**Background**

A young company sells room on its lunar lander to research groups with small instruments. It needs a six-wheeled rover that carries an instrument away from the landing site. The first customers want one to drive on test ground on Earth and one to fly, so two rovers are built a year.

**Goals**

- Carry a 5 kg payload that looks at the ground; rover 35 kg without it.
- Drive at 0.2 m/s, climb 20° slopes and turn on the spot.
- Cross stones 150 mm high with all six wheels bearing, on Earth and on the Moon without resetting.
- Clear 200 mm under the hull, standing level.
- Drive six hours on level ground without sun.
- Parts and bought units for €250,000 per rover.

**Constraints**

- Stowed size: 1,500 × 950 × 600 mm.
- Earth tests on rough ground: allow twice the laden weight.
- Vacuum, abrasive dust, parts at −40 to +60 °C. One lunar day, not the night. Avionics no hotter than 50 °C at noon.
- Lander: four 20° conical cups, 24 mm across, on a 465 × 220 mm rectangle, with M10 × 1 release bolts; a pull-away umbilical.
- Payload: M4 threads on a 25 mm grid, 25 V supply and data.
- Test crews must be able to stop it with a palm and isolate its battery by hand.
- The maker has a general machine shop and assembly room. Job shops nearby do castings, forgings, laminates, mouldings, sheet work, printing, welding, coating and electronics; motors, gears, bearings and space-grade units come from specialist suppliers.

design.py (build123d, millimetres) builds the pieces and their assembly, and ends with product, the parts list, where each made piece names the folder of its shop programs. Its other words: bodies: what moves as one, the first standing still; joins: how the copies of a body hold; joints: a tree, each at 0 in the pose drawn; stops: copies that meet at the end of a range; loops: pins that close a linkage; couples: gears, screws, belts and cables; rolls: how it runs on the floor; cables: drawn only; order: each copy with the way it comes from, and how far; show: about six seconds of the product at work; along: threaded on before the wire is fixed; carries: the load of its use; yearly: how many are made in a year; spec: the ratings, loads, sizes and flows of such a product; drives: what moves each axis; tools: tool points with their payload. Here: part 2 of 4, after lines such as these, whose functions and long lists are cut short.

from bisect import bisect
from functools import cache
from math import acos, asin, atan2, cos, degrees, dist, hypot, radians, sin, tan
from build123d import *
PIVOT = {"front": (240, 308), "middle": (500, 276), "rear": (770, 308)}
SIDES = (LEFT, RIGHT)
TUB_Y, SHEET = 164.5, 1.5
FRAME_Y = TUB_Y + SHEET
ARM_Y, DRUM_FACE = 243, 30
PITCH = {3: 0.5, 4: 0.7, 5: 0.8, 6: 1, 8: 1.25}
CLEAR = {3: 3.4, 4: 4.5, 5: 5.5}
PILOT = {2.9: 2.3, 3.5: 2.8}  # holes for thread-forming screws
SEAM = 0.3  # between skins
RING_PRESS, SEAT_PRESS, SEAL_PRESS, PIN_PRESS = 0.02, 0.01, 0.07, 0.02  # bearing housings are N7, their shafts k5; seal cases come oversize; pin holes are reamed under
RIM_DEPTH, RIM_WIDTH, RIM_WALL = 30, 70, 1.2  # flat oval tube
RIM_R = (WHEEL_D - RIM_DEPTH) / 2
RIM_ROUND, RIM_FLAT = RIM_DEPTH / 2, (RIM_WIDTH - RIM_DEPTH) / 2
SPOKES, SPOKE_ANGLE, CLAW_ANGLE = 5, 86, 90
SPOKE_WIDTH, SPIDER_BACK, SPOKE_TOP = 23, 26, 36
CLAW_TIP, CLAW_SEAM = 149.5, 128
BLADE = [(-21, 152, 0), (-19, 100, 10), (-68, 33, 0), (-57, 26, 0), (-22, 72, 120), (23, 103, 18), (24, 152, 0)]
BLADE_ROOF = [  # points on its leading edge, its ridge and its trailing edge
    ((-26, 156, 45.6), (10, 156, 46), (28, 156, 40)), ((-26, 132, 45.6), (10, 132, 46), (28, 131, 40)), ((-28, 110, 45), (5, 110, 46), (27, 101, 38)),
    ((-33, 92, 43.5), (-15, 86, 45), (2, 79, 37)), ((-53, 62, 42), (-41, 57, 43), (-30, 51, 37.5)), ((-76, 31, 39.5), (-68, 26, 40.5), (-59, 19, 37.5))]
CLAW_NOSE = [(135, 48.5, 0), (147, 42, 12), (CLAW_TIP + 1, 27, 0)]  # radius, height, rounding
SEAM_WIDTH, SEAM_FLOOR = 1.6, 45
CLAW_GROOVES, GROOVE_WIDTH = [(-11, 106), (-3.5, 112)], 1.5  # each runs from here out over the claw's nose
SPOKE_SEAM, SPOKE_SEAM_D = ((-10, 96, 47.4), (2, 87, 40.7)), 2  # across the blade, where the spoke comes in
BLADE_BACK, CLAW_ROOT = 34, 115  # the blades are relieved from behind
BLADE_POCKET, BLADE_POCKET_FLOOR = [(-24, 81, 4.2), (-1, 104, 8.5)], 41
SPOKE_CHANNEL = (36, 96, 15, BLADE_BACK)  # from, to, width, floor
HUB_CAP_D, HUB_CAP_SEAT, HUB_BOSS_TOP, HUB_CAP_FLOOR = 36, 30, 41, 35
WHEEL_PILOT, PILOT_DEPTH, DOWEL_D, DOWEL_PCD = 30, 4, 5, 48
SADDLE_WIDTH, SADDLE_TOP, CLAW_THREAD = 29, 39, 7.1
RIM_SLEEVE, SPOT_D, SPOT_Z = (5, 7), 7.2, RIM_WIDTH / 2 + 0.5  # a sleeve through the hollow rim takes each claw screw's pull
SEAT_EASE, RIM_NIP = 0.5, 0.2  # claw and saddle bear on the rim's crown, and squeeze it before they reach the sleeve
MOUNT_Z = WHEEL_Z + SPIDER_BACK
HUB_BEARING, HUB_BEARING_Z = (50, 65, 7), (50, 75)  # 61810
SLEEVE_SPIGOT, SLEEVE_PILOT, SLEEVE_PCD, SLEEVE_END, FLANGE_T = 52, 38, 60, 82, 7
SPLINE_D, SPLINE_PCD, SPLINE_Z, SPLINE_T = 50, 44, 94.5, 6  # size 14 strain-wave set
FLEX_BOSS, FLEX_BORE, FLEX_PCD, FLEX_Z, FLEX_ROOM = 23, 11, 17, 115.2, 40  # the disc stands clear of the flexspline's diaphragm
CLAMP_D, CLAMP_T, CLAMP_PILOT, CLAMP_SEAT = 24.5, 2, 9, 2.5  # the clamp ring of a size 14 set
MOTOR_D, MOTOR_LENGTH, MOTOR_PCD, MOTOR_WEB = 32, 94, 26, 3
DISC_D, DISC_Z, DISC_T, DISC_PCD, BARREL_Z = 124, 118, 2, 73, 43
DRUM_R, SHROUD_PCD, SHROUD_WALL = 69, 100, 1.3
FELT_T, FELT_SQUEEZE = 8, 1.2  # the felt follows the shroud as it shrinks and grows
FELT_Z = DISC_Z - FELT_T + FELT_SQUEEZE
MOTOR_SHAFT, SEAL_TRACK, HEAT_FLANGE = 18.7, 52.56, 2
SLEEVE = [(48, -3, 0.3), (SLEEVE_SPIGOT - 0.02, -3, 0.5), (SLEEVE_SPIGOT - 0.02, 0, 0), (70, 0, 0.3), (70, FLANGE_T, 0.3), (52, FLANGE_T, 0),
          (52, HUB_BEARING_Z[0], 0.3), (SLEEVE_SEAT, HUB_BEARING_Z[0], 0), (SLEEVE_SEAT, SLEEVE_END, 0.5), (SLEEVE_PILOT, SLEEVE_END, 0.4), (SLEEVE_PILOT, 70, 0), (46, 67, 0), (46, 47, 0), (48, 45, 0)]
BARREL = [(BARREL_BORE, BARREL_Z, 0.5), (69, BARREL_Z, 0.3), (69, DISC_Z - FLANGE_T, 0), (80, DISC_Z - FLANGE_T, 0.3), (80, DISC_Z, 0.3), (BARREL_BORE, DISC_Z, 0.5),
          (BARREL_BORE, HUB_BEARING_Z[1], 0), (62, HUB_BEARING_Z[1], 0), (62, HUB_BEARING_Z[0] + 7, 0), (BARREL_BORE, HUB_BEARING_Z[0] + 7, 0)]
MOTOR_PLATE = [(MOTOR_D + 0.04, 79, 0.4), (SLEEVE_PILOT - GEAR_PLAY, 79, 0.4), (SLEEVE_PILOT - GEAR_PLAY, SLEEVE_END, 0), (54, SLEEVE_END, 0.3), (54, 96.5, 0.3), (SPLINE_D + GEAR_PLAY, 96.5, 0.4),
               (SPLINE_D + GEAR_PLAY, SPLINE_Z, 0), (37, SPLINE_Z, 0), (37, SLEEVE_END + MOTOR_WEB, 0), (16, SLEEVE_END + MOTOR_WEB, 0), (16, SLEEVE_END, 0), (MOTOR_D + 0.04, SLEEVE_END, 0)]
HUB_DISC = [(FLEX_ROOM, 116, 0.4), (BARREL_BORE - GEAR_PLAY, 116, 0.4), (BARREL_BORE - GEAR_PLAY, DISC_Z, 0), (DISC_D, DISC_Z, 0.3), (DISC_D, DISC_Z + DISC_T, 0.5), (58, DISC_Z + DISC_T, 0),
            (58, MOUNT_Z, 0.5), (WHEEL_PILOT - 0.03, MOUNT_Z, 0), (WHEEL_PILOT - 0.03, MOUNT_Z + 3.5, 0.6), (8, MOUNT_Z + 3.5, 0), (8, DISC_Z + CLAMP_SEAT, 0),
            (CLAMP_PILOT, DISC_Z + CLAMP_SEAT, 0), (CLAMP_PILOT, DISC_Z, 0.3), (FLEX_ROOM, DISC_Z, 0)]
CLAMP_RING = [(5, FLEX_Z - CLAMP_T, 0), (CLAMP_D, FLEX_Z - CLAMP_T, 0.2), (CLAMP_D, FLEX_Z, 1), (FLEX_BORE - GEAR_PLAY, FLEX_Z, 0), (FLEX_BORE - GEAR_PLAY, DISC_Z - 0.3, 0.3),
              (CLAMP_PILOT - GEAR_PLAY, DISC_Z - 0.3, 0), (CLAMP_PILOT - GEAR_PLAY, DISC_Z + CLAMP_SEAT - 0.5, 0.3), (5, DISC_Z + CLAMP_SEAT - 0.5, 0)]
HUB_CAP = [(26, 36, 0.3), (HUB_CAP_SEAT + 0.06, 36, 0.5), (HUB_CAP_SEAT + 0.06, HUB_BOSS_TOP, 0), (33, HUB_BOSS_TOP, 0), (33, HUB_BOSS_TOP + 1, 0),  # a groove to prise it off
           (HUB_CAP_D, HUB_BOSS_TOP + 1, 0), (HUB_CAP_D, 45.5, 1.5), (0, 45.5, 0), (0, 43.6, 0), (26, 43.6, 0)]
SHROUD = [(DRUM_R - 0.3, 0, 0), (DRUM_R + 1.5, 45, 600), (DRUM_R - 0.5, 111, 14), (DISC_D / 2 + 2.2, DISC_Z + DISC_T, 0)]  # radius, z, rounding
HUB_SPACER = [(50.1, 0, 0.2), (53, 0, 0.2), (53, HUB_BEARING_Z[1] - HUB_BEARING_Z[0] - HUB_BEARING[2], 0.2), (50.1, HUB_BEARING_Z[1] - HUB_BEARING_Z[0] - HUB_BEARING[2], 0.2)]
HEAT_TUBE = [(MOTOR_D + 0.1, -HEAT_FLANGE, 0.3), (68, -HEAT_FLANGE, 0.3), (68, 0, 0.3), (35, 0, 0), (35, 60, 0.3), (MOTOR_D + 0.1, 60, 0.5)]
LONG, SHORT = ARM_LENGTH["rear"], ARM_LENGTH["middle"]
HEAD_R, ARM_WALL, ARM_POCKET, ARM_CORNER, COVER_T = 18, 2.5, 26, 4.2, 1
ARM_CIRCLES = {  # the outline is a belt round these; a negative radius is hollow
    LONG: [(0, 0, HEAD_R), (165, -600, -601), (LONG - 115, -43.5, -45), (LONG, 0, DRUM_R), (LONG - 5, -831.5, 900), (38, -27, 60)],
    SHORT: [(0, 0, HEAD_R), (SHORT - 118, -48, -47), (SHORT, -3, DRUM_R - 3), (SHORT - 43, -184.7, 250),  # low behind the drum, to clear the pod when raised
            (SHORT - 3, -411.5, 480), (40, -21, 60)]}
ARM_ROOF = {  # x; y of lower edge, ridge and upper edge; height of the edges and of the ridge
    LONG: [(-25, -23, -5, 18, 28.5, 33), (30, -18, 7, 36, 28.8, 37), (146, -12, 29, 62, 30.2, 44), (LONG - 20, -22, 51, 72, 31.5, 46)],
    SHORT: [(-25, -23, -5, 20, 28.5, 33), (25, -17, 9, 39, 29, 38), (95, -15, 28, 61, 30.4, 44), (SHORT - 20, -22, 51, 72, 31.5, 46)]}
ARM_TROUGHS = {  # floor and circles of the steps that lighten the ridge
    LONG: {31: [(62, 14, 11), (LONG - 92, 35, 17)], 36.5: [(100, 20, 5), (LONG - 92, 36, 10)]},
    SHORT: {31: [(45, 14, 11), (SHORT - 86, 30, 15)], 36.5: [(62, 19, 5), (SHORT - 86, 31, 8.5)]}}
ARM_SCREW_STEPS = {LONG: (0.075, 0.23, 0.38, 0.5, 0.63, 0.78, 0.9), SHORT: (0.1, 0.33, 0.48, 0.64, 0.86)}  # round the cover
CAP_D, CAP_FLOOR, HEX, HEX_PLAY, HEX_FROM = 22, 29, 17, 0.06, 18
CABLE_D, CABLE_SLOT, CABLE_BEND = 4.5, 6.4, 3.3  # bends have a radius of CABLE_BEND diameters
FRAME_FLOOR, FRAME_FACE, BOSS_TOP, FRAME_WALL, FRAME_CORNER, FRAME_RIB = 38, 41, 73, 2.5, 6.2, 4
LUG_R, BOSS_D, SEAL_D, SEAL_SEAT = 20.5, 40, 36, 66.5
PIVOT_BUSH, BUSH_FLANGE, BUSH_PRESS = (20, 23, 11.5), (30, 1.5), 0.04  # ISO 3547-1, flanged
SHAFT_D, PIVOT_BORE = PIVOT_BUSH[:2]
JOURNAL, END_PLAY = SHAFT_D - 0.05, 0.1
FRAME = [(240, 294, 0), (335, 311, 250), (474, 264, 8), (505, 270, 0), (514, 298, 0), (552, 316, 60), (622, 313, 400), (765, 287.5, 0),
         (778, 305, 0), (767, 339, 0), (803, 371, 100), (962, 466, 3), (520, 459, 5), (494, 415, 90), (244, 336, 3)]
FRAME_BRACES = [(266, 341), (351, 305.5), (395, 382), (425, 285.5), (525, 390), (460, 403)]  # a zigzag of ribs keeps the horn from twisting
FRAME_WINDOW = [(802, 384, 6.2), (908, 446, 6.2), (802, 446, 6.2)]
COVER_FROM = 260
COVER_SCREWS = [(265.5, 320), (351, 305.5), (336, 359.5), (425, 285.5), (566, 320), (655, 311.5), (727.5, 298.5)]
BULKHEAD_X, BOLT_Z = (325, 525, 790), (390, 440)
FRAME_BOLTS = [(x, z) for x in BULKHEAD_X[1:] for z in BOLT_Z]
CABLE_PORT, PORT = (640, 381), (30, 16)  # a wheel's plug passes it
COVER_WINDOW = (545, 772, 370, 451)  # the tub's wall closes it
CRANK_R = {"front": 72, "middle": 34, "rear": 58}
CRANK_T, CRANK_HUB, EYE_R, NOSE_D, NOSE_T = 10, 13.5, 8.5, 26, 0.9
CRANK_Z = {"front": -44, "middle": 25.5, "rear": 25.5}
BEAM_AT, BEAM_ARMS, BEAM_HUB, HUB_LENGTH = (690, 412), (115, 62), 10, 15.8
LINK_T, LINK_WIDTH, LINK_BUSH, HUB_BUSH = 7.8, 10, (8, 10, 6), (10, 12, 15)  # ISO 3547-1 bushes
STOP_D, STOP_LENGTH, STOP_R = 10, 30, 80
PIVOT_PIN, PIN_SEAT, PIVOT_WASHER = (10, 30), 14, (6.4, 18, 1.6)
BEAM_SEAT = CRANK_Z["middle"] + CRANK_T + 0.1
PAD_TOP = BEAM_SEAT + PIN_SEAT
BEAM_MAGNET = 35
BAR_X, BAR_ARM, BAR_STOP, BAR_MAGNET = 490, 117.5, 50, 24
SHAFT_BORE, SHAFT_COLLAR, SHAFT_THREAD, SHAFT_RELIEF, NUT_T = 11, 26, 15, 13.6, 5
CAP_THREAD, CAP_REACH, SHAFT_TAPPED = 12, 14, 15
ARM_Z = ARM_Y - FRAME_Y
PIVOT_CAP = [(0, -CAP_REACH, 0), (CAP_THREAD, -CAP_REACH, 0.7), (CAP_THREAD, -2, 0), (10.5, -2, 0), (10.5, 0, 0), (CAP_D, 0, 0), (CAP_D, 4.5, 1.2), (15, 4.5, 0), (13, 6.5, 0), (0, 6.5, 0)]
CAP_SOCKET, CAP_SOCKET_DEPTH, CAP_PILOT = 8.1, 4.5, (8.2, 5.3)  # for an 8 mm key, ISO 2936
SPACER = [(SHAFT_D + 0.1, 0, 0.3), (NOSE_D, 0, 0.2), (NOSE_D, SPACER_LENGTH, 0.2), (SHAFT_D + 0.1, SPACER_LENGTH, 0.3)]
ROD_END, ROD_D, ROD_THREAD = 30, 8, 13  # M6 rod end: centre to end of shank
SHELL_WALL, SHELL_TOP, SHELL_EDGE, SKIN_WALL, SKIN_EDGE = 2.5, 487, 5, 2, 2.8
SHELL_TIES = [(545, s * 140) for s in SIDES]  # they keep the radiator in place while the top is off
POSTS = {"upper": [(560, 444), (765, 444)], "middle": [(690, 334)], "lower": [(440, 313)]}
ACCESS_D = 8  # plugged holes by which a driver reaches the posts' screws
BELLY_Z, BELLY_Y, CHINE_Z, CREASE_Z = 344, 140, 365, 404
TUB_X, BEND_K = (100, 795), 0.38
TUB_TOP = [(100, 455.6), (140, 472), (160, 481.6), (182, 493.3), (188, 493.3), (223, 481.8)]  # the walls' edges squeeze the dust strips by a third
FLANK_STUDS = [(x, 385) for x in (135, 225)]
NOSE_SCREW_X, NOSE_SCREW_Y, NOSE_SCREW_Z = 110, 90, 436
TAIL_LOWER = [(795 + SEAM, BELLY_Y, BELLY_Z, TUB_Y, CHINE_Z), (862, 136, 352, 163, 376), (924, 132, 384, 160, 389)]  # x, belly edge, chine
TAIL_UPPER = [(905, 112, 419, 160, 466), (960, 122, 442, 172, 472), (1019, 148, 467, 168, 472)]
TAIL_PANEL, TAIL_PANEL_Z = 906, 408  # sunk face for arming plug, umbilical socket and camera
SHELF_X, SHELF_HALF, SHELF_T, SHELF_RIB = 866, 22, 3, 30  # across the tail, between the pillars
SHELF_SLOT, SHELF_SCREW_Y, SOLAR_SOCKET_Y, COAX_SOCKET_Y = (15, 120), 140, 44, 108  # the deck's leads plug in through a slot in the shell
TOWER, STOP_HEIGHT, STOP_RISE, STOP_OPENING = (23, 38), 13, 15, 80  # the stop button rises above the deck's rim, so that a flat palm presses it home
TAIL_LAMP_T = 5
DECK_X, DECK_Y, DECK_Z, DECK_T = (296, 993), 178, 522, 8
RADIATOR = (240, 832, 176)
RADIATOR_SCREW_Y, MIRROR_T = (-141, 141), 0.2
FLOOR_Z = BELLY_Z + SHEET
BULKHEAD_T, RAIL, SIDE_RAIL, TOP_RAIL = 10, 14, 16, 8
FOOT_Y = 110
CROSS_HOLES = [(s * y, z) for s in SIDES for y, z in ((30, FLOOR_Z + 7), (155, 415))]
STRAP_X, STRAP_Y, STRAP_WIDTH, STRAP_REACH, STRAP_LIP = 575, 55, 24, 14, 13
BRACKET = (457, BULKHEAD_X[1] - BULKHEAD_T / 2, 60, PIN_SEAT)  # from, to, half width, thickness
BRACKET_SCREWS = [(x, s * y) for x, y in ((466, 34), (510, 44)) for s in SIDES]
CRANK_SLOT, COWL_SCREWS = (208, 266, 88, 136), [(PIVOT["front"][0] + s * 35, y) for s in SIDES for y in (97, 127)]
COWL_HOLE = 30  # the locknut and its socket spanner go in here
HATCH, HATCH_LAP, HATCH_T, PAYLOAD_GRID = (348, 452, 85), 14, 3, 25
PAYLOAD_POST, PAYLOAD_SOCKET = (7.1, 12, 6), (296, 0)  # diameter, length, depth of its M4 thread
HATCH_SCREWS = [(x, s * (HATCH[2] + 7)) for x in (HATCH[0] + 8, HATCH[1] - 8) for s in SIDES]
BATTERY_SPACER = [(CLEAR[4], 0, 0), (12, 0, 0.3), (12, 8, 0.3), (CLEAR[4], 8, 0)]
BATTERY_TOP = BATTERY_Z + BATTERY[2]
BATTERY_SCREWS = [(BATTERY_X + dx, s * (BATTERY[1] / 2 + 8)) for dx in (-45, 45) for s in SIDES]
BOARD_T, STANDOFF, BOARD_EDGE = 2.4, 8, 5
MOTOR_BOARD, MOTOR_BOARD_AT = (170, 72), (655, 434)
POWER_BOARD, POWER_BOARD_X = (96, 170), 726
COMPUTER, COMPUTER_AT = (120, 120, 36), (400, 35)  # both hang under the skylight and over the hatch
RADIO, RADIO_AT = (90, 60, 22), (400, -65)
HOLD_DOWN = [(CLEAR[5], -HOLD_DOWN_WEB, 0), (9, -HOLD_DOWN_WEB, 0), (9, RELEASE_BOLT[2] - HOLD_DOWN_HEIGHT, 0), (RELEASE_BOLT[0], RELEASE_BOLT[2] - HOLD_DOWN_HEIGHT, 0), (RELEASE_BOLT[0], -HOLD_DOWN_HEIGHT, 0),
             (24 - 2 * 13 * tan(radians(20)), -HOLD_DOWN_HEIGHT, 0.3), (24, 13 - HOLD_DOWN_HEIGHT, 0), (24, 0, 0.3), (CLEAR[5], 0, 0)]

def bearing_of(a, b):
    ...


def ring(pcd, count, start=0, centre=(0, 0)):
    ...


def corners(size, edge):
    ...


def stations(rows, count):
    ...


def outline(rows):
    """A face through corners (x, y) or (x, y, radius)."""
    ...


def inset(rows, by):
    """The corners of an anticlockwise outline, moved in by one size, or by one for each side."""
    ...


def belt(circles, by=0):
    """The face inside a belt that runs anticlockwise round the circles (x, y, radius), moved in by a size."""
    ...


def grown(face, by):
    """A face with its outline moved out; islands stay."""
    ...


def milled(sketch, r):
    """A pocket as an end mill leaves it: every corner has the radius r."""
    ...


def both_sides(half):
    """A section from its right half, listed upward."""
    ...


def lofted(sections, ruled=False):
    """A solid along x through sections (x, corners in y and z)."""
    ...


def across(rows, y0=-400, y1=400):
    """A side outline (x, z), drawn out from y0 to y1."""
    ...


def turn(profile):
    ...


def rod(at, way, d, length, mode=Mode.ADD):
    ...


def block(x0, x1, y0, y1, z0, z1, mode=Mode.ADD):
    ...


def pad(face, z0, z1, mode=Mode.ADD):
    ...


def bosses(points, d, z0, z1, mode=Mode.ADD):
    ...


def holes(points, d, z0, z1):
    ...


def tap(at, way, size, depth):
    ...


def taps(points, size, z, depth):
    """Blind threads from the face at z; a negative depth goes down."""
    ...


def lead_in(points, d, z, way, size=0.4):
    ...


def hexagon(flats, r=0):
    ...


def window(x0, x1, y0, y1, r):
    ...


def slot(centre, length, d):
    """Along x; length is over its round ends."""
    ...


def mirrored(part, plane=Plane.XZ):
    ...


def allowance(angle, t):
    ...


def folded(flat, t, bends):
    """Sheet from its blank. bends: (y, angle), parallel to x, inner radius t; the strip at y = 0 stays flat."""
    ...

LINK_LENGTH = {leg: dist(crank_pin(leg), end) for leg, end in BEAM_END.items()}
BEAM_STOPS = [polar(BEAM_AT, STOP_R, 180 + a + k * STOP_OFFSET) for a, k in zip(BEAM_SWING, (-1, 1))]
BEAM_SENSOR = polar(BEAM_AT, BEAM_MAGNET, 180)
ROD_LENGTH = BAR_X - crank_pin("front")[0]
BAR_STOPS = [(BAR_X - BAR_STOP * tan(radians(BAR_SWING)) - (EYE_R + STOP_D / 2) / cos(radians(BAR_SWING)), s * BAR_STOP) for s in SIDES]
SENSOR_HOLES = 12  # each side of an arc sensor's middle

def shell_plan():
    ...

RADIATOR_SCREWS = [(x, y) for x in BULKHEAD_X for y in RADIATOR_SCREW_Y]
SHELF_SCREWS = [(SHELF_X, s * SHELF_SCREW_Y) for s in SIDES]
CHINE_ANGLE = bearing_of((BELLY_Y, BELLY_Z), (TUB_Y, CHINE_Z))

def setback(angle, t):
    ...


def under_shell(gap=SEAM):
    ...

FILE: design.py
def tail_body(wall=0):
    lower = [(x - wall * (x > 900), inset(both_sides([(y0, z0), (y1, z1), (y1, 500)]), wall)) for x, y0, z0, y1, z1 in TAIL_LOWER]
    upper = [(x - wall * (x > 1000), inset(both_sides([(y0, z0), (y1, z1), (y1, 501)]), wall)) for x, y0, z0, y1, z1 in TAIL_UPPER]
    with BuildPart() as body:
        add(lofted(lower, True))
        add(lofted(upper, True))
        block(TAIL_PANEL - wall, 930, -85 - wall, 85 + wall, 391 - wall, 425 + wall, Mode.SUBTRACT)
    return body.part


TAIL_FITTINGS = {"umbilical": (-52, 16.4), "camera": (0, 14.4), "plug": (52, 16.4)}  # y and hole
SHELF_Z, TOWER_Z = SHELL_TOP - SHELL_WALL - SEAM, DECK_Z + DECK_T + STOP_RISE - STOP_HEIGHT
COAX_SOCKETS = [(SHELF_X, s * COAX_SOCKET_Y) for s in SIDES]
TAIL_LED = (958, 476.5)


def make_tail():
    front = TAIL_LOWER[0][0] - SEAM
    with BuildPart() as tail:
        add(tail_body())
        add(tail_body(2), mode=Mode.SUBTRACT)
        for y, z in CROSS_HOLES:  # bosses that bear on the rear bulkhead
            rod((front, y, z), (1, 0, 0), 10, 13)
            block(front + 1, front + 13, *((y - 2, y + 2, BELLY_Z + 2, z) if abs(y) < 100 else (y, y * 1.052, z - 2, z + 2)))
        block(TAIL_PANEL - 9, TAIL_PANEL, -20, 20, TAIL_PANEL_Z - 11, TAIL_PANEL_Z + 11)
        x0, x1, under, rib = SHELF_X - SHELF_HALF, SHELF_X + SHELF_HALF, SHELF_Z - SHELF_T, SHELF_Z - SHELF_RIB
        add(tail_body(1) & across([(x0, rib), (x0 + 2, rib), (x0 + 2, under), (x1 - 2, under), (x1 - 2, rib), (x1, rib), (x1, SHELL_TOP), (x0, SHELL_TOP)]))
        add(under_shell(), mode=Mode.INTERSECT)
        bosses(SHELF_SCREWS, 10, SHELF_Z - 12, SHELF_Z + SEAM)
        block(SHELF_X - TOWER[0] / 2, SHELF_X + TOWER[0] / 2, -TOWER[1] / 2, TOWER[1] / 2, under, TOWER_Z)
        block(x0, x1, SHELF_T - TOWER[1] / 2, TOWER[1] / 2 - SHELF_T, SHELF_Z + STOP_RISE, TOWER_Z - SHELF_T, Mode.SUBTRACT)  # a solid foot keeps its legs short
        holes([(SHELF_X, 0)], 16.4, SHELF_Z, TOWER_Z)
        holes([(SHELF_X, 0)], 14.4, under, SHELF_Z)
        holes([(SHELF_X, SOLAR_SOCKET_Y)], 12.4, under, SHELF_Z)
        holes(COAX_SOCKETS, 6.7, under, SHELF_Z)
        holes(SHELF_SCREWS, PILOT[3.5], SHELF_Z - 12, SHELL_TOP)
        for y, z in CROSS_HOLES:
            rod((front, y, z), (1, 0, 0), PILOT[3.5], 14, Mode.SUBTRACT)
        for y, d in TAIL_FITTINGS.values():
            rod((TAIL_PANEL, y, TAIL_PANEL_Z), (-1, 0, 0), d, 10, Mode.SUBTRACT)
        for s in SIDES:
            rod((TAIL_PANEL - 9, s * 14, TAIL_PANEL_Z), (1, 0, 0), PILOT[2.9], 8, Mode.SUBTRACT)
            rod((TAIL_LED[0], s * 160, TAIL_LED[1]), (0, s, 0), 5.1, 30, Mode.SUBTRACT)
    return tail.part


@cache
def make_right_tail_lamp():
    """A light guide under the shell's rear corner."""
    with BuildPart() as lamp:
        pad(outline([(948, 173), (960, 173), (1019.5, 168.5), (1019.5, 148), (1040, 148), (1040, 270), (948, 270)]), 455, 490)
        pad(shell_plan(), 450, 495, Mode.INTERSECT)
        add(under_shell(TAIL_LAMP_T), mode=Mode.SUBTRACT)
        block(TAIL_LED[0] - 6, TAIL_LED[0] + 6, 177, 184, TAIL_LED[1] - 4, TAIL_LED[1] + 5)  # faces the lamp
        add(under_shell(0.2), mode=Mode.INTERSECT)
    return lamp.part


def make_left_tail_lamp():
    return mirrored(make_right_tail_lamp())


# ================================================================ wheel
def rim_section(by=0):
    r = RIM_ROUND + by
    return window(RIM_R - r, RIM_R + r, -RIM_FLAT - r, RIM_FLAT + r, r)


def rim_holes(start):
    return [p for p in ring(2 * RIM_R, SPOKES, CLAW_ANGLE) if (bearing_of((0, 0), p) - start) % 360 < 180]


def rim_half(start):
    """Flat oval tube. The hoop is two bends, TIG butt-welded, dressed flush and then drilled"""
    with BuildPart() as rim:
        revolve(Rot(0, 0, start) * Plane.XZ.location * (rim_section() - rim_section(-RIM_WALL)), Axis.Z, 180)
        holes(rim_holes(start), RIM_SLEEVE[1] + 0.1, -RIM_WIDTH, RIM_WIDTH)
    return rim.part


def make_upper_rim_half():
    return rim_half(0)


def make_lower_rim_half():
    return rim_half(180)


def make_rim_sleeve():
    """Faced to suit its rim."""
    return tube(*RIM_SLEEVE, -SPOT_Z, SPOT_Z - RIM_NIP)


def rim_shoulder():
    return Solid.make_torus(RIM_R, RIM_ROUND + SEAT_EASE, Plane((0, 0, RIM_FLAT - SEAT_EASE), x_dir=(0, -1, 0)))


def spoke_bar(x0, x1, width, r=0):
    return Rot(0, 0, SPOKE_ANGLE) * window(x0, x1, -width / 2, width / 2, r)


def claw_section():
    return outline([(50, BLADE_BACK), (CLAW_ROOT, BLADE_BACK), (CLAW_ROOT, SPIDER_BACK), (CLAW_TIP + 1, SPIDER_BACK), *CLAW_NOSE[::-1], (50, CLAW_NOSE[0][1])])


@cache
def blade():
    """A claw, and the blade that sweeps from it to the next spoke."""
    roof = [Wire.make_polygon([a, ridge, b, (*b[:2], 20), (*a[:2], 20)]) for a, ridge, b in BLADE_ROOF]
    with BuildPart() as claw:
        revolve(Plane.XZ * claw_section(), Axis.Z)
        add(rim_shoulder(), mode=Mode.SUBTRACT)
        pad(outline(BLADE) & Face(Wire.make_circle(CLAW_TIP)), 0, 60, Mode.INTERSECT)
        add(Solid.make_loft(roof), mode=Mode.INTERSECT)
        add(tube(2 * CLAW_SEAM - SEAM_WIDTH, 2 * CLAW_SEAM + SEAM_WIDTH, SEAM_FLOOR, 50), mode=Mode.SUBTRACT)
        for x, y in CLAW_GROOVES:
            pad(window(x - GROOVE_WIDTH / 2, x + GROOVE_WIDTH / 2, y, CLAW_TIP, GROOVE_WIDTH / 2), SEAM_FLOOR, 50, Mode.SUBTRACT)
        rod(SPOKE_SEAM[0], Vector(SPOKE_SEAM[1]) - Vector(SPOKE_SEAM[0]), SPOKE_SEAM_D, dist(*SPOKE_SEAM), Mode.SUBTRACT)
    return claw.part


@cache
def make_left_spider():
    turns = [Rot(0, 0, 360 * k / SPOKES) for k in range(SPOKES)]
    with BuildSketch() as plan:
        add([t * face for t in turns for face in (spoke_bar(0, CLAW_ROOT + 3, SPOKE_WIDTH), outline(BLADE))])
    gaps = Sketch([Face(wire) for wire in plan.sketch.face().inner_wires()])
    with BuildPart() as spider:
        for web in (gaps - milled(gaps, 2)).faces().sort_by(SortBy.AREA)[-2 * SPOKES:]:  # the sharpest corners keep the cutter's radius
            pad(web, SPIDER_BACK if web.center().length < SPOKE_WIDTH else BLADE_BACK, SPOKE_TOP)
        for t in turns:
            pad(t * spoke_bar(0, CLAW_ROOT + 3, SPOKE_WIDTH), SPIDER_BACK, SPOKE_TOP)
        add([blade().rotate(Axis.Z, 360 * k / SPOKES, transform=True) for k in range(SPOKES)])
        bosses([(0, 0)], HUB_CAP_D, SPOKE_TOP, HUB_BOSS_TOP)
        pad(Sketch([t * spoke_bar(*SPOKE_CHANNEL[:3], 4.2) for t in turns]), SPIDER_BACK, SPOKE_CHANNEL[3], Mode.SUBTRACT)
        pad(Sketch([t * belt(BLADE_POCKET) for t in turns]), SPIDER_BACK, BLADE_POCKET_FLOOR, Mode.SUBTRACT)
        holes([(0, 0)], WHEEL_PILOT, SPIDER_BACK, SPIDER_BACK + PILOT_DEPTH)
        lead_in([(0, 0)], WHEEL_PILOT, SPIDER_BACK, 1)
        holes([(0, 0)], HUB_CAP_SEAT, HUB_CAP_FLOOR, HUB_BOSS_TOP)
        holes([(0, 0)], 9, SPIDER_BACK, HUB_BOSS_TOP)
        holes(ring(DOWEL_PCD, SPOKES, SPOKE_ANGLE), DOWEL_D + 0.1, SPIDER_BACK, SPIDER_BACK + 6.5)
        holes(ring(2 * RIM_R, SPOKES, CLAW_ANGLE), SPOT_D, SPIDER_BACK, SPOT_Z)
        holes(ring(2 * RIM_R, SPOKES, CLAW_ANGLE), 4, SPIDER_BACK, RIM_WIDTH / 2 + CLAW_THREAD)
        holes(ring(2 * RIM_R, SPOKES, CLAW_ANGLE), 4 - PITCH[4], SPIDER_BACK, RIM_WIDTH / 2 + CLAW_THREAD + 1.2)
    return spider.part


def make_right_spider():
    return mirrored(make_left_spider())


def make_saddle():
    """Takes the claw's screw on the rim's inner side. The screw's axis is z; the wheel's axis lies at x = -RIM_R."""
    with BuildPart() as saddle:
        revolve(Pos(-RIM_R, 0) * Plane.XZ.location * outline([(RIM_R - 14.5, SPIDER_BACK + 2), (CLAW_TIP, SPIDER_BACK + 2), (CLAW_TIP, SADDLE_TOP, 4.5), (RIM_R - 14.5, SADDLE_TOP, 4.5)]), Axis((-RIM_R, 0, 0), (0, 0, 1)))
        add(Pos(-RIM_R, 0) * rim_shoulder(), mode=Mode.SUBTRACT)
        block(-20, 20, -SADDLE_WIDTH / 2, SADDLE_WIDTH / 2, 0, 50, Mode.INTERSECT)
        holes([(0, 0)], SPOT_D, 0, SPOT_Z)
        holes([(0, 0)], CLEAR[4], 0, 50)
    return saddle.part


def turned(profile):
    with BuildPart() as piece:
        turn(profile)
    return piece.part


def make_hub_cap():
    return turned(HUB_CAP)


# ================================================================ hub drive
SLEEVE_SCREWS, SPLINE_SCREWS, FLEX_SCREWS = ring(SLEEVE_PCD, 6, 30), ring(SPLINE_PCD, 6), ring(FLEX_PCD, 6)
MOTOR_SCREWS, DISC_SCREWS, DOWELS, SHROUD_SCREWS = ring(MOTOR_PCD, 4, 45), ring(DISC_PCD, SPOKES), ring(DOWEL_PCD, SPOKES), ring(SHROUD_PCD, 3)
DOWEL_DEPTH = 6


def make_motor_sleeve():
    """Its end is ground to suit the bearings, so that the motor plate takes up their play."""
    with BuildPart() as sleeve:
        turn(SLEEVE)
        holes(SLEEVE_SCREWS, 4, 0, FLANGE_T)
        taps(SPLINE_SCREWS, 3, SLEEVE_END, -7.5)
    return sleeve.part


def make_hub_barrel():
    with BuildPart() as barrel:
        turn(BARREL)
        holes(DISC_SCREWS, 3, DISC_Z - FLANGE_T, DISC_Z)
    return barrel.part


def make_motor_plate():
    with BuildPart() as plate:
        turn(MOTOR_PLATE)
        holes(SPLINE_SCREWS, CLEAR[3], SLEEVE_END, SPLINE_Z)
        holes(MOTOR_SCREWS, CLEAR[3], SLEEVE_END, SLEEVE_END + MOTOR_WEB)
    return plate.part


def make_hub_disc():
    with BuildPart() as disc:
        turn(HUB_DISC)
        taps(FLEX_SCREWS, 4, DISC_Z, 8.3)
        holes(DISC_SCREWS, CLEAR[3], DISC_Z, DISC_Z + DISC_T)
        holes(DOWELS, DOWEL_D - PIN_PRESS, MOUNT_Z - DOWEL_DEPTH, MOUNT_Z)
    return disc.part


def make_clamp_ring():
    """It keeps the screw heads off the flexspline's diaphragm, and centres the flexspline on the disc by its bore."""
    with BuildPart() as clamp:
        turn(CLAMP_RING)
        holes(FLEX_SCREWS, CLEAR[4], FLEX_Z - CLAMP_T, FLEX_Z)
    return clamp.part


def make_shroud():
    """The white drum: it keeps dust off the hub and ends in a labyrinth round the disc."""
    top, lip = DISC_Z + DISC_T, FELT_Z
    inside = [(DISC_D / 2 + 0.7, top), (DISC_D / 2 + 0.7, lip), (53, lip), (53, lip - 2), (DRUM_R - 7, lip - 2), (DRUM_R - 0.8 - SHROUD_WALL, 106, 3),
              (SHROUD[1][0] - SHROUD_WALL, 45, 600), (SHROUD[0][0] - SHROUD_WALL, 2, 2), (35.5, 2), (35.5, 0)]
    with BuildPart() as shroud:
        revolve(Plane.XZ * outline(SHROUD + inside), Axis.Z)
        bosses(SHROUD_SCREWS, 9, 0, 10)
        holes(SHROUD_SCREWS, PILOT[3.5], 0, 10)
    return shroud.part


def tube(bore, d, z0, z1):
    return turned([(bore, z0, 0), (d, z0, 0), (d, z1, 0), (bore, z1, 0)])


def make_felt_ring():
    return tube(108, 122, 0, FELT_T)


def make_hub_spacer():
    """Between the inner rings, so that no fitting force passes through the balls."""
    return turned(HUB_SPACER)


def make_heat_tube():
    """Slides over the motor in thermal paste and leads its heat into the arm; z = 0 lies on the floor of the arm's pocket."""
    with BuildPart() as piece:
        turn(HEAT_TUBE)
        holes(SLEEVE_SCREWS, CLEAR[4], -HEAT_FLANGE, 0)
    return piece.part


def make_gearmotor():
    """Planetary stage, motor, brake and encoder in line; z = 0 is its mounting face."""
    with BuildPart() as motor:
        turn([(0, -MOTOR_LENGTH, 0), (30, -MOTOR_LENGTH, 0.5), (30, -84, 0), (MOTOR_D, -84, 0.3), (MOTOR_D, 0, 0.3), (6.1, 0, 0), (6.1, -10, 0), (0, -10, 0)])
        block(-14, -4, -6, 6, -MOTOR_LENGTH - 7, -MOTOR_LENGTH)  # keyed socket
        holes(MOTOR_SCREWS, 3, -6, 0)
    return motor.part


def make_gearmotor_shaft():
    """The wave generator is keyed by the flat, and drawn against the collar by a screw in the end."""
    collar = SPLINE_Z - 5 - SLEEVE_END
    with BuildPart() as shaft:
        turn([(0, -9.9, 0), (6, -9.9, 0), (6, 1, 0), (9, 1, 0), (9, collar, 0), (5.99, collar, 0), (5.99, MOTOR_SHAFT, 0.4), (0, MOTOR_SHAFT, 0)])
        block(2.4, 4, -4, 4, collar, MOTOR_SHAFT, Mode.SUBTRACT)
        holes([(0, 0)], 3, MOTOR_SHAFT - 9, MOTOR_SHAFT)
    return shaft.part


def make_wave_generator():
    with BuildPart() as generator:
        turn([(0, -5, 0), (14, -5, 0.3), (14, 0.5, 0), (35, 0.5, 0.3), (35, 6.5, 0.3), (0, 6.5, 0)])
        add(Solid.make_cylinder(3, 12, Plane((0, 0, -5))) - Solid.make_box(2, 8, 12, Plane((2.4, -4, -5))), mode=Mode.SUBTRACT)
    return generator.part


def make_circular_spline():
    with BuildPart() as spline:
        turn([(36.2, 0, 0), (SPLINE_D, 0, 0.3), (SPLINE_D, SPLINE_T, 0.3), (36.2, SPLINE_T, 0)])
        holes(SPLINE_SCREWS, 3.5, 0, SPLINE_T)
    return spline.part


def make_flexspline():
    with BuildPart() as cup:
        turn([(35.1, SPLINE_Z, 0), (36, SPLINE_Z, 0), (36, FLEX_Z + 0.5, 0.4), (FLEX_BOSS, FLEX_Z + 0.5, 0), (FLEX_BOSS, DISC_Z, 0.2), (FLEX_BORE, DISC_Z, 0), (FLEX_BORE, FLEX_Z, 0.3), (35.1, FLEX_Z, 0)])
        holes(FLEX_SCREWS, CLEAR[4], FLEX_Z, DISC_Z)
    return cup.part


def bearing_ring(bore, d, z0, z1):
    return turned([(bore, z0, 0.3), (d, z0, 0), (d, z1, 0), (bore, z1, 0.3)])


def make_hub_bearing_inner():
    return bearing_ring(HUB_BEARING[0], 54.8, 0, HUB_BEARING[2])


def make_hub_bearing_outer():
    return turned([(54.9, 0.3, 0), (60.5, 0.3, 0), (60.5, 0, 0), (HUB_BEARING[1], 0, 0.3), (HUB_BEARING[1], 7, 0.3), (60.5, 7, 0), (60.5, 6.7, 0), (54.9, 6.7, 0)])


def seal_case(shaft, bore, width):
    d = bore + SEAL_PRESS
    return turned([(shaft + 3, 0, 0), (d, 0, 0.3), (d, width, 0), (bore - 1, width, 0), (bore - 1, 0.5, 0), (shaft + 3, 0.5, 0)])


def seal_lip(shaft, bore, width):
    """Clamped in its case. It is drawn as it sits, sprung onto its shaft."""
    return turned([(shaft, 0.5, 0), (bore - 1, 0.5, 0), (bore - 1, 1.7, 0), (shaft + 2, 1.7, 0), (shaft + 1.6, width - 1, 0), (shaft, width - 1, 0)])


def make_hub_seal():
    return seal_lip(SEAL_TRACK, HUB_BEARING[1], 5)


def make_hub_seal_case():
    return seal_case(SEAL_TRACK, HUB_BEARING[1], 5)


def make_wear_sleeve():
    """The lip's hard track on the titanium."""
    return tube(52 - 0.06, SEAL_TRACK, 0, 8)


# ================================================================ arms
@cache
def arm_screws(length):
    path = belt(ARM_CIRCLES[length], 4.5).outer_wire()
    start = min((k / 400 for k in range(400)), key=lambda u: path.position_at(u).X)
    way = 1 if path.tangent_at(start).Y < 0 else -1
    return [(round(p.X, 1), round(p.Y, 1)) for p in (path.position_at((start + way * step) % 1) for step in ARM_SCREW_STEPS[length])]


@cache
def arm_pocket(length):
    with BuildSketch() as pocket:
        add(belt(ARM_CIRCLES[length], ARM_WALL))
        Circle(HEAD_R - 1, mode=Mode.SUBTRACT)
        with Locations(arm_screws(length)):
            Circle(4.4, mode=Mode.SUBTRACT)
    return milled(pocket.sketch, ARM_CORNER)


def drum_recess(length):
    """Where the roof gives way to the drum's face."""
    with BuildSketch() as recess:
        with Locations((length, 0)):
            Circle(DRUM_R + 0.3)
        add(outline([(length - 25, 80), (length - 25, -12), (length - 100, -12), (length - 100, -80), (length + 80, -80), (length + 80, 80)]))
    return recess.sketch


def on_drum(length, points):
    return [(length + x, y) for x, y in points]


@cache
def arm(length):
    roof = [(x, [(-90, edge), (y0, edge), (y1, ridge), (y2, edge), (95, edge), (95, 70), (-90, 70)]) for x, y0, y1, y2, edge, ridge in stations(ARM_ROOF[length], 7)]
    with BuildPart() as piece:
        pad(belt(ARM_CIRCLES[length]), 0, 50)
        add(lofted(roof), mode=Mode.SUBTRACT)
        pad(drum_recess(length), DRUM_FACE, 60, Mode.SUBTRACT)
        pad(arm_pocket(length), 0, ARM_POCKET, Mode.SUBTRACT)
        for floor, circles in ARM_TROUGHS[length].items():
            pad(belt(circles), 0, floor, Mode.SUBTRACT)
        holes([(0, 0)], SHAFT_D, 0, HEX_FROM)
        pad(hexagon(HEX + HEX_PLAY), 0, 50, Mode.SUBTRACT)
        holes([(0, 0)], CAP_D + 1, CAP_FLOOR, 50)
        lead_in([(0, 0)], SHAFT_D, 0, 1)
        pad(window(0, 30, -CABLE_SLOT / 2, CABLE_SLOT / 2, 0) & belt(ARM_CIRCLES[length], ARM_WALL), 0, HEX_FROM - 2, Mode.SUBTRACT)
        holes([(length, 0)], SLEEVE_SPIGOT, 0, 50)
        holes(on_drum(length, SLEEVE_SCREWS), CLEAR[4], 0, 50)
        holes(on_drum(length, SHROUD_SCREWS), 4, 0, 50)
        taps(arm_screws(length), 3, 0, 7.5)
    return piece.part


def make_long_arm():
    """Rear left and front right."""
    return arm(LONG)


def make_mirrored_long_arm():
    """Front left and rear right."""
    return mirrored(arm(LONG))


def make_left_short_arm():
    return arm(SHORT)


def make_right_short_arm():
    return mirrored(arm(SHORT))


def arm_cover(length):
    """Flat, so it is turned over for the other hand. Its fork slides round the shaft once the motor is plugged in."""
    r = SHAFT_COLLAR / 2 + 0.5
    with BuildPart() as cover:
        pad(belt(ARM_CIRCLES[length], 0.2) & window(-3, 400, -100, 100, 0), 0, COVER_T)
        pad(window(-3 * r, r, -r, r, r), 0, COVER_T, Mode.SUBTRACT)
        holes(arm_screws(length), CLEAR[3], 0, COVER_T)
    return cover.part


def make_long_arm_cover():
    return arm_cover(LONG)


def make_short_arm_cover():
    return arm_cover(SHORT)


# ================================================================ pivots
def crank_shoulder(leg):
    return CRANK_Z[leg] + CRANK_T + NOSE_T


COLLAR_Z = SEAL_SEAT + BUSH_FLANGE[1] + END_PLAY


def shaft_profile(leg):
    """Locknut's thread, crank's hexagon, journal, collar, and the arm's pilot and hexagon. The nut draws the crank against the journal's end."""
    crank, shoulder, top = CRANK_Z[leg], crank_shoulder(leg), ARM_Z + CAP_FLOOR - 0.5
    end, pilot = crank - NUT_T - 1, SHAFT_D - 0.03
    return [(SHAFT_BORE, end, 0.8), (SHAFT_THREAD, end, 0.7), (SHAFT_THREAD, crank - 1, 0), (SHAFT_RELIEF, crank - 1, 0), (SHAFT_RELIEF, crank + 1, 0), (19.2, crank + 1, 0.4),
            (19.2, shoulder, 0), (JOURNAL, shoulder + 0.6, 0), (JOURNAL, COLLAR_Z, 0), (SHAFT_COLLAR, COLLAR_Z, 0.4),
            (SHAFT_COLLAR, ARM_Z, 0.3), (pilot, ARM_Z, 0), (pilot, ARM_Z + HEX_FROM - 1, 0), (19.2, ARM_Z + HEX_FROM - 0.5, 0), (19.2, top, 0.4),
            (CAP_THREAD, top, 0), (CAP_THREAD, top - SHAFT_TAPPED, 0), (SHAFT_BORE, top - SHAFT_TAPPED, 0)]


SHAFT_WINDOW, WINDOW_WIDTH = (ARM_Z + 2.5, ARM_Z + 14.5), 7


def cable_window(by=0):
    half = WINDOW_WIDTH / 2 - by
    return window(-half, half, SHAFT_WINDOW[0] + by, SHAFT_WINDOW[1] - by, half)


def shaft_flats(leg):
    return [(CRANK_Z[leg] + 1, crank_shoulder(leg)), (ARM_Z + HEX_FROM - 1, ARM_Z + CAP_FLOOR)]


def pivot_shaft(leg):
    with BuildPart() as shaft:
        turn(shaft_profile(leg))
        for z0, z1 in shaft_flats(leg):
            pad(window(-15, 15, -15, 15, 0) - hexagon(HEX), z0, z1, Mode.SUBTRACT)
        extrude(Plane.YZ * cable_window(), 15, dir=(1, 0, 0), mode=Mode.SUBTRACT)
    return shaft.part


def make_pivot_shaft():
    return pivot_shaft("rear")


def make_front_pivot_shaft():
    return pivot_shaft("front")


def make_cable_liner():
    """Keeps the cable off the edges of the shaft's window."""
    with BuildPart() as liner:
        extrude(Plane.YZ.offset(4.2) * (cable_window(0.05) - cable_window(1.05)), 5, dir=(1, 0, 0))
    return liner.part

def make_pivot_cap():
    """The round cap is the screw that holds the arm: M12 x 1."""
    with BuildPart() as cap:
        turn(PIVOT_CAP)
        holes([(0, 0)], CAP_PILOT[0], PIVOT_CAP[-1][1] - CAP_PILOT[1], 10)
        pad(hexagon(CAP_SOCKET), PIVOT_CAP[-1][1] - CAP_SOCKET_DEPTH, 10, Mode.SUBTRACT)
    return cap.part


def make_crank_spacer():
    return turned(SPACER)


def make_pivot_bush():
    """z = 0 is where its flange bears."""
    (bore, d, length), (flange, t) = PIVOT_BUSH, BUSH_FLANGE
    return turned([(bore, -t, 0.5), (flange, -t, 0), (flange, 0, 0), (d + BUSH_PRESS, 0, 0), (d + BUSH_PRESS, length - t, 0.5), (bore, length - t, 0.2)])


def make_pivot_seal():
    return seal_lip(SHAFT_COLLAR, SEAL_D, 4)


def make_pivot_seal_case():
    return seal_case(SHAFT_COLLAR, SEAL_D, 4)


def crank_outline(leg):
    return belt([(0, 0, CRANK_HUB), (CRANK_R[leg], 0, EYE_R)])


def crank(leg):
    with BuildPart() as piece:
        pad(crank_outline(leg), 0, CRANK_T)
        bosses([(0, 0)], NOSE_D, CRANK_T, CRANK_T + NOSE_T)
        pad(hexagon(HEX + HEX_PLAY), 0, CRANK_T + NOSE_T, Mode.SUBTRACT)
        holes([(CRANK_R[leg], 0)], 6, 0, CRANK_T)
    return piece.part


def make_front_crank():
    return crank("front")


def make_middle_crank():
    return crank("middle")


def make_rear_crank():
    return crank("rear")


def link_outline(leg):
    length = LINK_LENGTH[leg]
    with BuildSketch() as shape:
        add(window(0, length, -LINK_WIDTH / 2, LINK_WIDTH / 2, 0))
        with Locations((0, 0), (length, 0)):
            Circle(EYE_R - 0.5)
        fillet([v for v in shape.vertices() if abs(abs(v.Y) - LINK_WIDTH / 2) < 1e-6], 8)
    return shape.sketch


def link(leg):
    with BuildPart() as piece:
        pad(link_outline(leg), 0, LINK_T)
        holes([(0, 0), (LINK_LENGTH[leg], 0)], LINK_BUSH[1], 0, LINK_T)
    return piece.part


def make_middle_link():
    return link("middle")


def make_rear_link():
    return link("rear")


def lever_outline(a, b):
    with BuildSketch() as shape:
        add(window(-a - EYE_R, b + EYE_R, -EYE_R, EYE_R, EYE_R))
        Circle(BEAM_HUB)
        fillet([v for v in shape.vertices() if abs(hypot(v.X, v.Y) - BEAM_HUB) < 1e-6 and abs(abs(v.Y) - EYE_R) < 1e-6], 8)
    return shape.sketch


MAGNET = (6, 3)


def make_balance_beam():
    """z = 0 lies against the frame; the hub stands up between the links."""
    with BuildPart() as beam:
        pad(lever_outline(*BEAM_ARMS), 0, CRANK_T)
        bosses([(0, 0)], 2 * BEAM_HUB, CRANK_T, HUB_LENGTH)
        holes([(0, 0)], HUB_BUSH[1], 0, HUB_LENGTH)
        holes([(-BEAM_ARMS[0], 0), (BEAM_ARMS[1], 0)], 6, 0, CRANK_T)
        holes([(-BEAM_MAGNET, 0)], MAGNET[0] + 0.1, 0, MAGNET[1])
    return beam.part


def make_differential_bar():
    """z = 0 is its top; the hub stands on the bracket."""
    with BuildPart() as bar:
        pad(lever_outline(BAR_ARM, BAR_ARM), 0, CRANK_T)
        bosses([(0, 0)], 2 * BEAM_HUB, CRANK_T, HUB_LENGTH)
        holes([(0, 0)], HUB_BUSH[1], 0, HUB_LENGTH)
        holes([(-BAR_ARM, 0), (BAR_ARM, 0)], 6, 0, CRANK_T)
        holes([(BAR_MAGNET, 0)], MAGNET[0] + 0.1, CRANK_T - MAGNET[1], CRANK_T)
    return bar.part


def bush(sizes, seat):
    """It sits in the middle of a seat of this length."""
    bore, d, z0, z1 = sizes[0] + 0.05, sizes[1] + BUSH_PRESS, (seat - sizes[2]) / 2, (seat + sizes[2]) / 2
    return turned([(bore, z0, 0.2), (d, z0, 0.3), (d, z1, 0.3), (bore, z1, 0.2)])


def make_link_bush():
    return bush(LINK_BUSH, LINK_T)


def make_hub_bush():
    """Its pin is m6, so it is burnished to this bore after pressing."""
    return bush(HUB_BUSH, HUB_LENGTH)


ROD_HALF = ROD_LENGTH / 2 - ROD_END + 9
ROD = [(0, -ROD_HALF, 0), (6, -ROD_HALF, 0.6), (6, -ROD_HALF + ROD_THREAD, 0), (4.7, -ROD_HALF + ROD_THREAD, 0), (4.7, -ROD_HALF + ROD_THREAD + 2, 0), (ROD_D, -ROD_HALF + ROD_THREAD + 2, 0.4)]
ROD += [(d, -z, c) for d, z, c in ROD[::-1]]


def make_push_rod():
    return turned(ROD)


def make_rod_end():
    """ISO 12240-4, M6; the ball's axis is z, the shank runs along x."""
    with BuildPart() as end:
        bosses([(0, 0)], 20, -3.4, 3.4)
        rod((8, 0, 0), (1, 0, 0), 6.6, 6)
        rod((12, 0, 0), (1, 0, 0), 9, ROD_END - 12)
        add(Solid.make_sphere(6.38), mode=Mode.SUBTRACT)
        rod((ROD_END, 0, 0), (-1, 0, 0), 6, 13, Mode.SUBTRACT)
    return end.part


def make_rod_end_ball():
    with BuildPart() as ball:
        Sphere(6.35)
        block(-7, 7, -7, 7, -4.5, 4.5, Mode.INTERSECT)
        holes([(0, 0)], 6, -5, 5)
    return ball.part


BAR_SENSOR = (BAR_X, BAR_MAGNET)
BAR_SENSOR_SCREWS = [(BAR_X + s * SENSOR_HOLES, BAR_MAGNET) for s in SIDES]


def make_differential_bracket():
    """z = 0 stands on the tub's floor."""
    x0, x1, y, t = BRACKET
    with BuildPart() as bracket:
        half = [(x1, y - 8, 1), (x0 + 20, y, 20), (x0, y, 9), (x0, 28, 5), (BAR_X - 14, 14, 8)]
        pad(outline(half + [(x, -v, r) for x, v, r in half[::-1]]), 0, t)
        holes([(BAR_X, 0)], PIVOT_PIN[0] - PIN_PRESS, 0, t)
        holes(BAR_STOPS, STOP_D - PIN_PRESS, 0, t)
        holes(BAR_SENSOR_SCREWS, 3, 0, t)
        holes(BRACKET_SCREWS, 5, 0, t)
        for yy, z in CROSS_HOLES[::2]:
            tap((x1, yy, z - FLOOR_Z), (-1, 0, 0), 4, 9)
    return bracket.part


def make_cowl():
    """Covers a front crank under the belly; it is the same on both sides. z is outward from the frame's inner face."""
    (px, pz), (x0, x1, y0, y1) = PIVOT["front"], CRANK_SLOT
    top, near, far = BELLY_Z - pz, y1 - FRAME_Y, y0 - FRAME_Y
    half = COWL_SCREWS[-1][0] - px
    with BuildPart() as cowl:
        pad(belt([(0, 0, 19), (half - 4, top - 3, 3), (4 - half, top - 3, 3)]), far - 2, near + 2)
        block(-half - 4.5, half + 4.5, top - 9, top, far - 2, near + 2)
        bosses([(0, 0)], 39, near, -0.3)
        pad(belt([(0, 0, 16.5), (half - 8, top + 1, 2), (8 - half, top + 1, 2)]), far, near, Mode.SUBTRACT)
        holes([(0, 0)], NOSE_D + 1, near, 0)
        holes([(0, 0)], 35.6, near + 2, 0)
        holes([(0, 0)], COWL_HOLE, far - 2, far)
        for x, y in COWL_SCREWS:
            rod((x - px, top, y - FRAME_Y), (0, -1, 0), PILOT[2.9], 9, Mode.SUBTRACT)
    return cowl.part


# ================================================================ side frames
@cache
def frame_outline():
    with BuildSketch() as shape:
        add(outline(FRAME))
        with Locations(*PIVOT.values()):
            Circle(LUG_R)
    return grown(grown(shape.sketch.face(), 8.2), -8.2)


@cache
def frame_pocket():
    with BuildSketch() as pocket:
        add(grown(frame_outline(), -FRAME_WALL))
        add(window(200, COVER_FROM + 8, 250, 400, 0), mode=Mode.SUBTRACT)
        add([window(x - FRAME_RIB / 2, x + FRAME_RIB / 2, z, 480, 0) for x, z in zip(BULKHEAD_X[1:], (BOLT_Z[0], 340))], mode=Mode.SUBTRACT)
        add([Pos(*a) * Rot(0, 0, bearing_of(a, b)) * window(0, dist(a, b), -FRAME_WALL / 2, FRAME_WALL / 2, 0) for a, b in zip(FRAME_BRACES, FRAME_BRACES[1:])], mode=Mode.SUBTRACT)
        with Locations(COVER_SCREWS):
            Circle(4.6, mode=Mode.SUBTRACT)
        with Locations(FRAME_BOLTS):
            Circle(7, mode=Mode.SUBTRACT)
    return milled(pocket.sketch, FRAME_CORNER)


POST_PLACES = [p for places in POSTS.values() for p in places]
BEAM_SENSOR_SCREWS = [(BEAM_SENSOR[0], BEAM_SENSOR[1] + s * SENSOR_HOLES) for s in SIDES]
SENSOR_CABLE, SENSOR_PORT_D = (CABLE_PORT[0], CABLE_PORT[1] - 4), 6


@cache
def make_left_frame():
    pivots = list(PIVOT.values())
    with BuildPart() as frame:
        pad(frame_outline(), 0, FRAME_FACE)
        bosses(pivots, BOSS_D, FRAME_FACE, BOSS_TOP)
        bosses([BEAM_AT], 20, FRAME_FACE, PAD_TOP)
        bosses(BEAM_STOPS, STOP_D + 8, FRAME_FACE, PAD_TOP)
        pad(frame_pocket(), 0, FRAME_FLOOR, Mode.SUBTRACT)
        pad(outline(FRAME_WINDOW), FRAME_FLOOR, FRAME_FACE, Mode.SUBTRACT)
        bosses([BEAM_AT], 20, BEAM_SEAT, FRAME_FLOOR)
        holes(pivots[:1], PIVOT_BORE, 0, BOSS_TOP)
        holes(pivots[1:], PIVOT_BORE, FRAME_FLOOR, BOSS_TOP)
        holes(pivots, SEAL_D, SEAL_SEAT, BOSS_TOP)
        lead_in(pivots, SEAL_D, BOSS_TOP, -1)
        holes([BEAM_AT], PIVOT_PIN[0] - PIN_PRESS, BEAM_SEAT, PAD_TOP)
        holes(BEAM_STOPS, STOP_D - PIN_PRESS, FRAME_FLOOR, PAD_TOP)
        holes(BEAM_SENSOR_SCREWS, 3, FRAME_FLOOR, FRAME_FACE)
        holes(POST_PLACES, 4, FRAME_FLOOR, FRAME_FACE)
        holes([SENSOR_CABLE], SENSOR_PORT_D, FRAME_FLOOR, FRAME_FACE)
        taps(FRAME_BOLTS, 5, 0, 12.5)
        taps(COVER_SCREWS, 3, 0, 7.5)
    return frame.part


def make_right_frame():
    return mirrored(make_left_frame())


def make_frame_cover():
    with BuildPart() as cover:
        pad(grown(frame_outline(), -0.2) & window(COVER_FROM + 0.5, 940, 200, 500, 0), 0, SHEET)
        holes(COVER_SCREWS, CLEAR[3], 0, SHEET)
        holes(FRAME_BOLTS, CLEAR[5], 0, SHEET)
        pad(window(*COVER_WINDOW, 8), 0, SHEET, Mode.SUBTRACT)
        holes(POSTS["middle"] + POSTS["lower"], ACCESS_D, 0, SHEET)
    return cover.part


# ================================================================ hull
TUB_ANGLES = (CHINE_ANGLE, 90 - CHINE_ANGLE)
TUB_BEND_1 = BELLY_Y - setback(TUB_ANGLES[0], SHEET) + allowance(TUB_ANGLES[0], SHEET) / 2
TUB_BEND_2 = TUB_BEND_1 + dist((BELLY_Y, BELLY_Z), (TUB_Y, CHINE_Z)) + sum(allowance(a, SHEET) / 2 - setback(a, SHEET) for a in TUB_ANGLES)
TUB_BENDS = [(s * y, a) for y, a in zip((TUB_BEND_2, TUB_BEND_1), TUB_ANGLES[::-1]) for s in SIDES]
MOTOR_BOARD_POSTS = [(MOTOR_BOARD_AT[0] + x, MOTOR_BOARD_AT[1] + z) for x, z in corners(MOTOR_BOARD, BOARD_EDGE)]
POWER_BOARD_POSTS = [(POWER_BOARD_X + x, y) for x, y in corners(POWER_BOARD, BOARD_EDGE)]
FEET = [(x, s * FOOT_Y) for x in BULKHEAD_X for s in SIDES]


def on_wall(points):
    """Places (x, z) on both walls of the tub, in its blank."""
    rise = TUB_BEND_2 + allowance(TUB_ANGLES[1], SHEET) / 2 - setback(TUB_ANGLES[1], SHEET) - CHINE_Z
    return [(x, s * (rise + z)) for s in SIDES for x, z in points]


def mirrored_y(points):
    return [(x, s * y) for s in SIDES for x, y in points]


@cache
def tub_blank():
    edge = on_wall([*TUB_TOP, (TUB_X[1], TUB_TOP[-1][1])])
    drilled = {CLEAR[5]: on_wall(FRAME_BOLTS + [(BULKHEAD_X[0], BOLT_Z[1])]) + FEET + BRACKET_SCREWS, ACCESS_D: on_wall(POSTS["upper"]), CLEAR[3]: on_wall(FLANK_STUDS) + mirrored_y(COWL_SCREWS),
               4: on_wall([(NOSE_SCREW_X, NOSE_SCREW_Z)]) + mirrored_y([(NOSE_SCREW_X, NOSE_SCREW_Y)]), 12.4: [PAYLOAD_SOCKET],
               4.2: on_wall(MOTOR_BOARD_POSTS) + POWER_BOARD_POSTS, 5.4: HATCH_SCREWS, CLEAR[4]: BATTERY_SCREWS}
    with BuildSketch() as blank:
        add(outline([(*p, 1) for p in edge[:len(edge) // 2] + edge[len(edge) // 2:][::-1]]))
        add(window(HATCH[0], HATCH[1], -HATCH[2], HATCH[2], 8), mode=Mode.SUBTRACT)
        add([slot(p, *PORT) for p in on_wall([CABLE_PORT])], mode=Mode.SUBTRACT)
        for s in SIDES:
            add(window(CRANK_SLOT[0] + 3, CRANK_SLOT[1] + 3, *sorted((s * CRANK_SLOT[2], s * (CRANK_SLOT[3] - 1))), 2), mode=Mode.SUBTRACT)
        for d, points in drilled.items():
            with Locations(points):
                Circle(d / 2, mode=Mode.SUBTRACT)
    return blank.sketch.face()


def make_tub():
    """z = 0 is the belly."""
    with BuildPart() as tub:
        add(folded(tub_blank(), SHEET, TUB_BENDS))
    return tub.part


BULKHEAD_TOP = SHELL_TOP - SHELL_WALL


def bulkhead_outline():
    """The shell lies on a pad at each side; the middle keeps clear of the radiator."""
    y, top, pad_y = TUB_Y - SHEET, BULKHEAD_TOP, RADIATOR_SCREW_Y[1] - 9
    return outline(both_sides([(BELLY_Y - 3, FLOOR_Z, 1), (y, CHINE_Z + 3, 1), (y, top - 10, 1), (y - 7, top, 1), (pad_y, top, 0), (pad_y - 6, top - 2.5, 6.5)]))


def bulkhead_window():
    y = TUB_Y - SHEET - SIDE_RAIL
    return outline(both_sides([(y - 16, FLOOR_Z + RAIL, 10), (y, FLOOR_Z + RAIL + 14, 10), (y, BULKHEAD_TOP - 2.5 - TOP_RAIL, 22)]))


def make_bulkhead():
    """Its x is the rover's y, its y the height."""
    with BuildPart() as bulkhead:
        pad(bulkhead_outline(), 0, BULKHEAD_T)
        pad(bulkhead_window(), 0, BULKHEAD_T, Mode.SUBTRACT)
        holes(CROSS_HOLES, CLEAR[4], 0, BULKHEAD_T)
        for s in SIDES:
            for z in BOLT_Z:
                rod((s * TUB_Y, z, BULKHEAD_T / 2), (-s, 0, 0), CLEAR[5], SIDE_RAIL + 3, Mode.SUBTRACT)
            rod((s * FOOT_Y, FLOOR_Z, BULKHEAD_T / 2), (0, 1, 0), 5, RAIL + 1, Mode.SUBTRACT)
        for y in RADIATOR_SCREW_Y:
            tap((y, BULKHEAD_TOP, BULKHEAD_T / 2), (0, -1, 0), 4, 8.5)
    return bulkhead.part


HATCH_X = (HATCH[0] + HATCH[1]) / 2
PAYLOAD_HOLES = [(HATCH_X + PAYLOAD_GRID * (i - 1.5), PAYLOAD_GRID * (j - 2.5)) for i in range(4) for j in range(6)]


def hatch_outline(by=0):
    x, y = HATCH_LAP / 2 + by, HATCH[2] + HATCH_LAP + by
    return window(HATCH[0] - x, HATCH[1] + x, -y, y, 8 + by)


def make_payload_hatch():
    with BuildPart() as hatch:
        pad(hatch_outline(), 0, HATCH_T)
        holes(HATCH_SCREWS, CLEAR[4], 0, HATCH_T)
        holes(PAYLOAD_HOLES, PAYLOAD_POST[0], 0, HATCH_T)  # for blind M4 posts on a 25 mm grid: the payload hangs from them, under the belly
    return hatch.part


BOX_SCREWS = [(x0 + x, y0 + y) for size, (x0, y0) in ((COMPUTER, COMPUTER_AT), (RADIO, RADIO_AT)) for x, y in corners(size, 6)]
STRAP_FEET = [(STRAP_X, s * STRAP_Y) for s in SIDES]
STRAP_HEADS = [(x - STRAP_REACH + SHEET - STRAP_LIP, y) for x, y in STRAP_FEET]


def make_radiator():
    """Computer, radio and battery are tied to it. It lies on the plastic shell, and touches no metal of the hull."""
    with BuildPart() as radiator:
        pad(window(RADIATOR[0], RADIATOR[1], -RADIATOR[2], RADIATOR[2], 8), 0, SHEET)
        holes(RADIATOR_SCREWS + STRAP_HEADS, CLEAR[4], 0, SHEET)
        holes(BOX_SCREWS + SHELL_TIES, CLEAR[3], 0, SHEET)
    return radiator.part


def make_hold_down():
    """The lander's release bolt draws it into a 20 degree cup, and the wheels onto chocks, which lock the linked arms. It also takes a bulkhead's screw."""
    return turned(HOLD_DOWN)


def make_battery_spacer():
    return turned(BATTERY_SPACER)


STRAP_FOLD = allowance(90, SHEET) / 2 - setback(90, SHEET)
STRAP_BENDS = [(STRAP_REACH + STRAP_FOLD, 90), (STRAP_REACH + SHELL_TOP - BATTERY_TOP + 3 * STRAP_FOLD, -90)]


def strap_blank():
    head = STRAP_BENDS[1][0] + STRAP_FOLD + STRAP_LIP
    with BuildSketch() as blank:
        add(window(-STRAP_WIDTH / 2, STRAP_WIDTH / 2, -12, head + 9, 2))
        Circle(CLEAR[4] / 2, mode=Mode.SUBTRACT)
        with Locations((0, head)):
            Circle(5.4 / 2, mode=Mode.SUBTRACT)
    return blank.sketch.face()


def make_heat_strap():
    """From the battery's top to the radiator's underside."""
    with BuildPart() as strap:
        add(folded(strap_blank(), SHEET, STRAP_BENDS))
    return strap.part


def board(size):
    with BuildPart() as piece:
        pad(window(-size[0] / 2, size[0] / 2, -size[1] / 2, size[1] / 2, 0), 0, BOARD_T)
        holes(corners(size, BOARD_EDGE), 3.2, 0, BOARD_T)
    return piece.part


def make_motor_board():
    return board(MOTOR_BOARD)


def make_power_board():
    return board(POWER_BOARD)
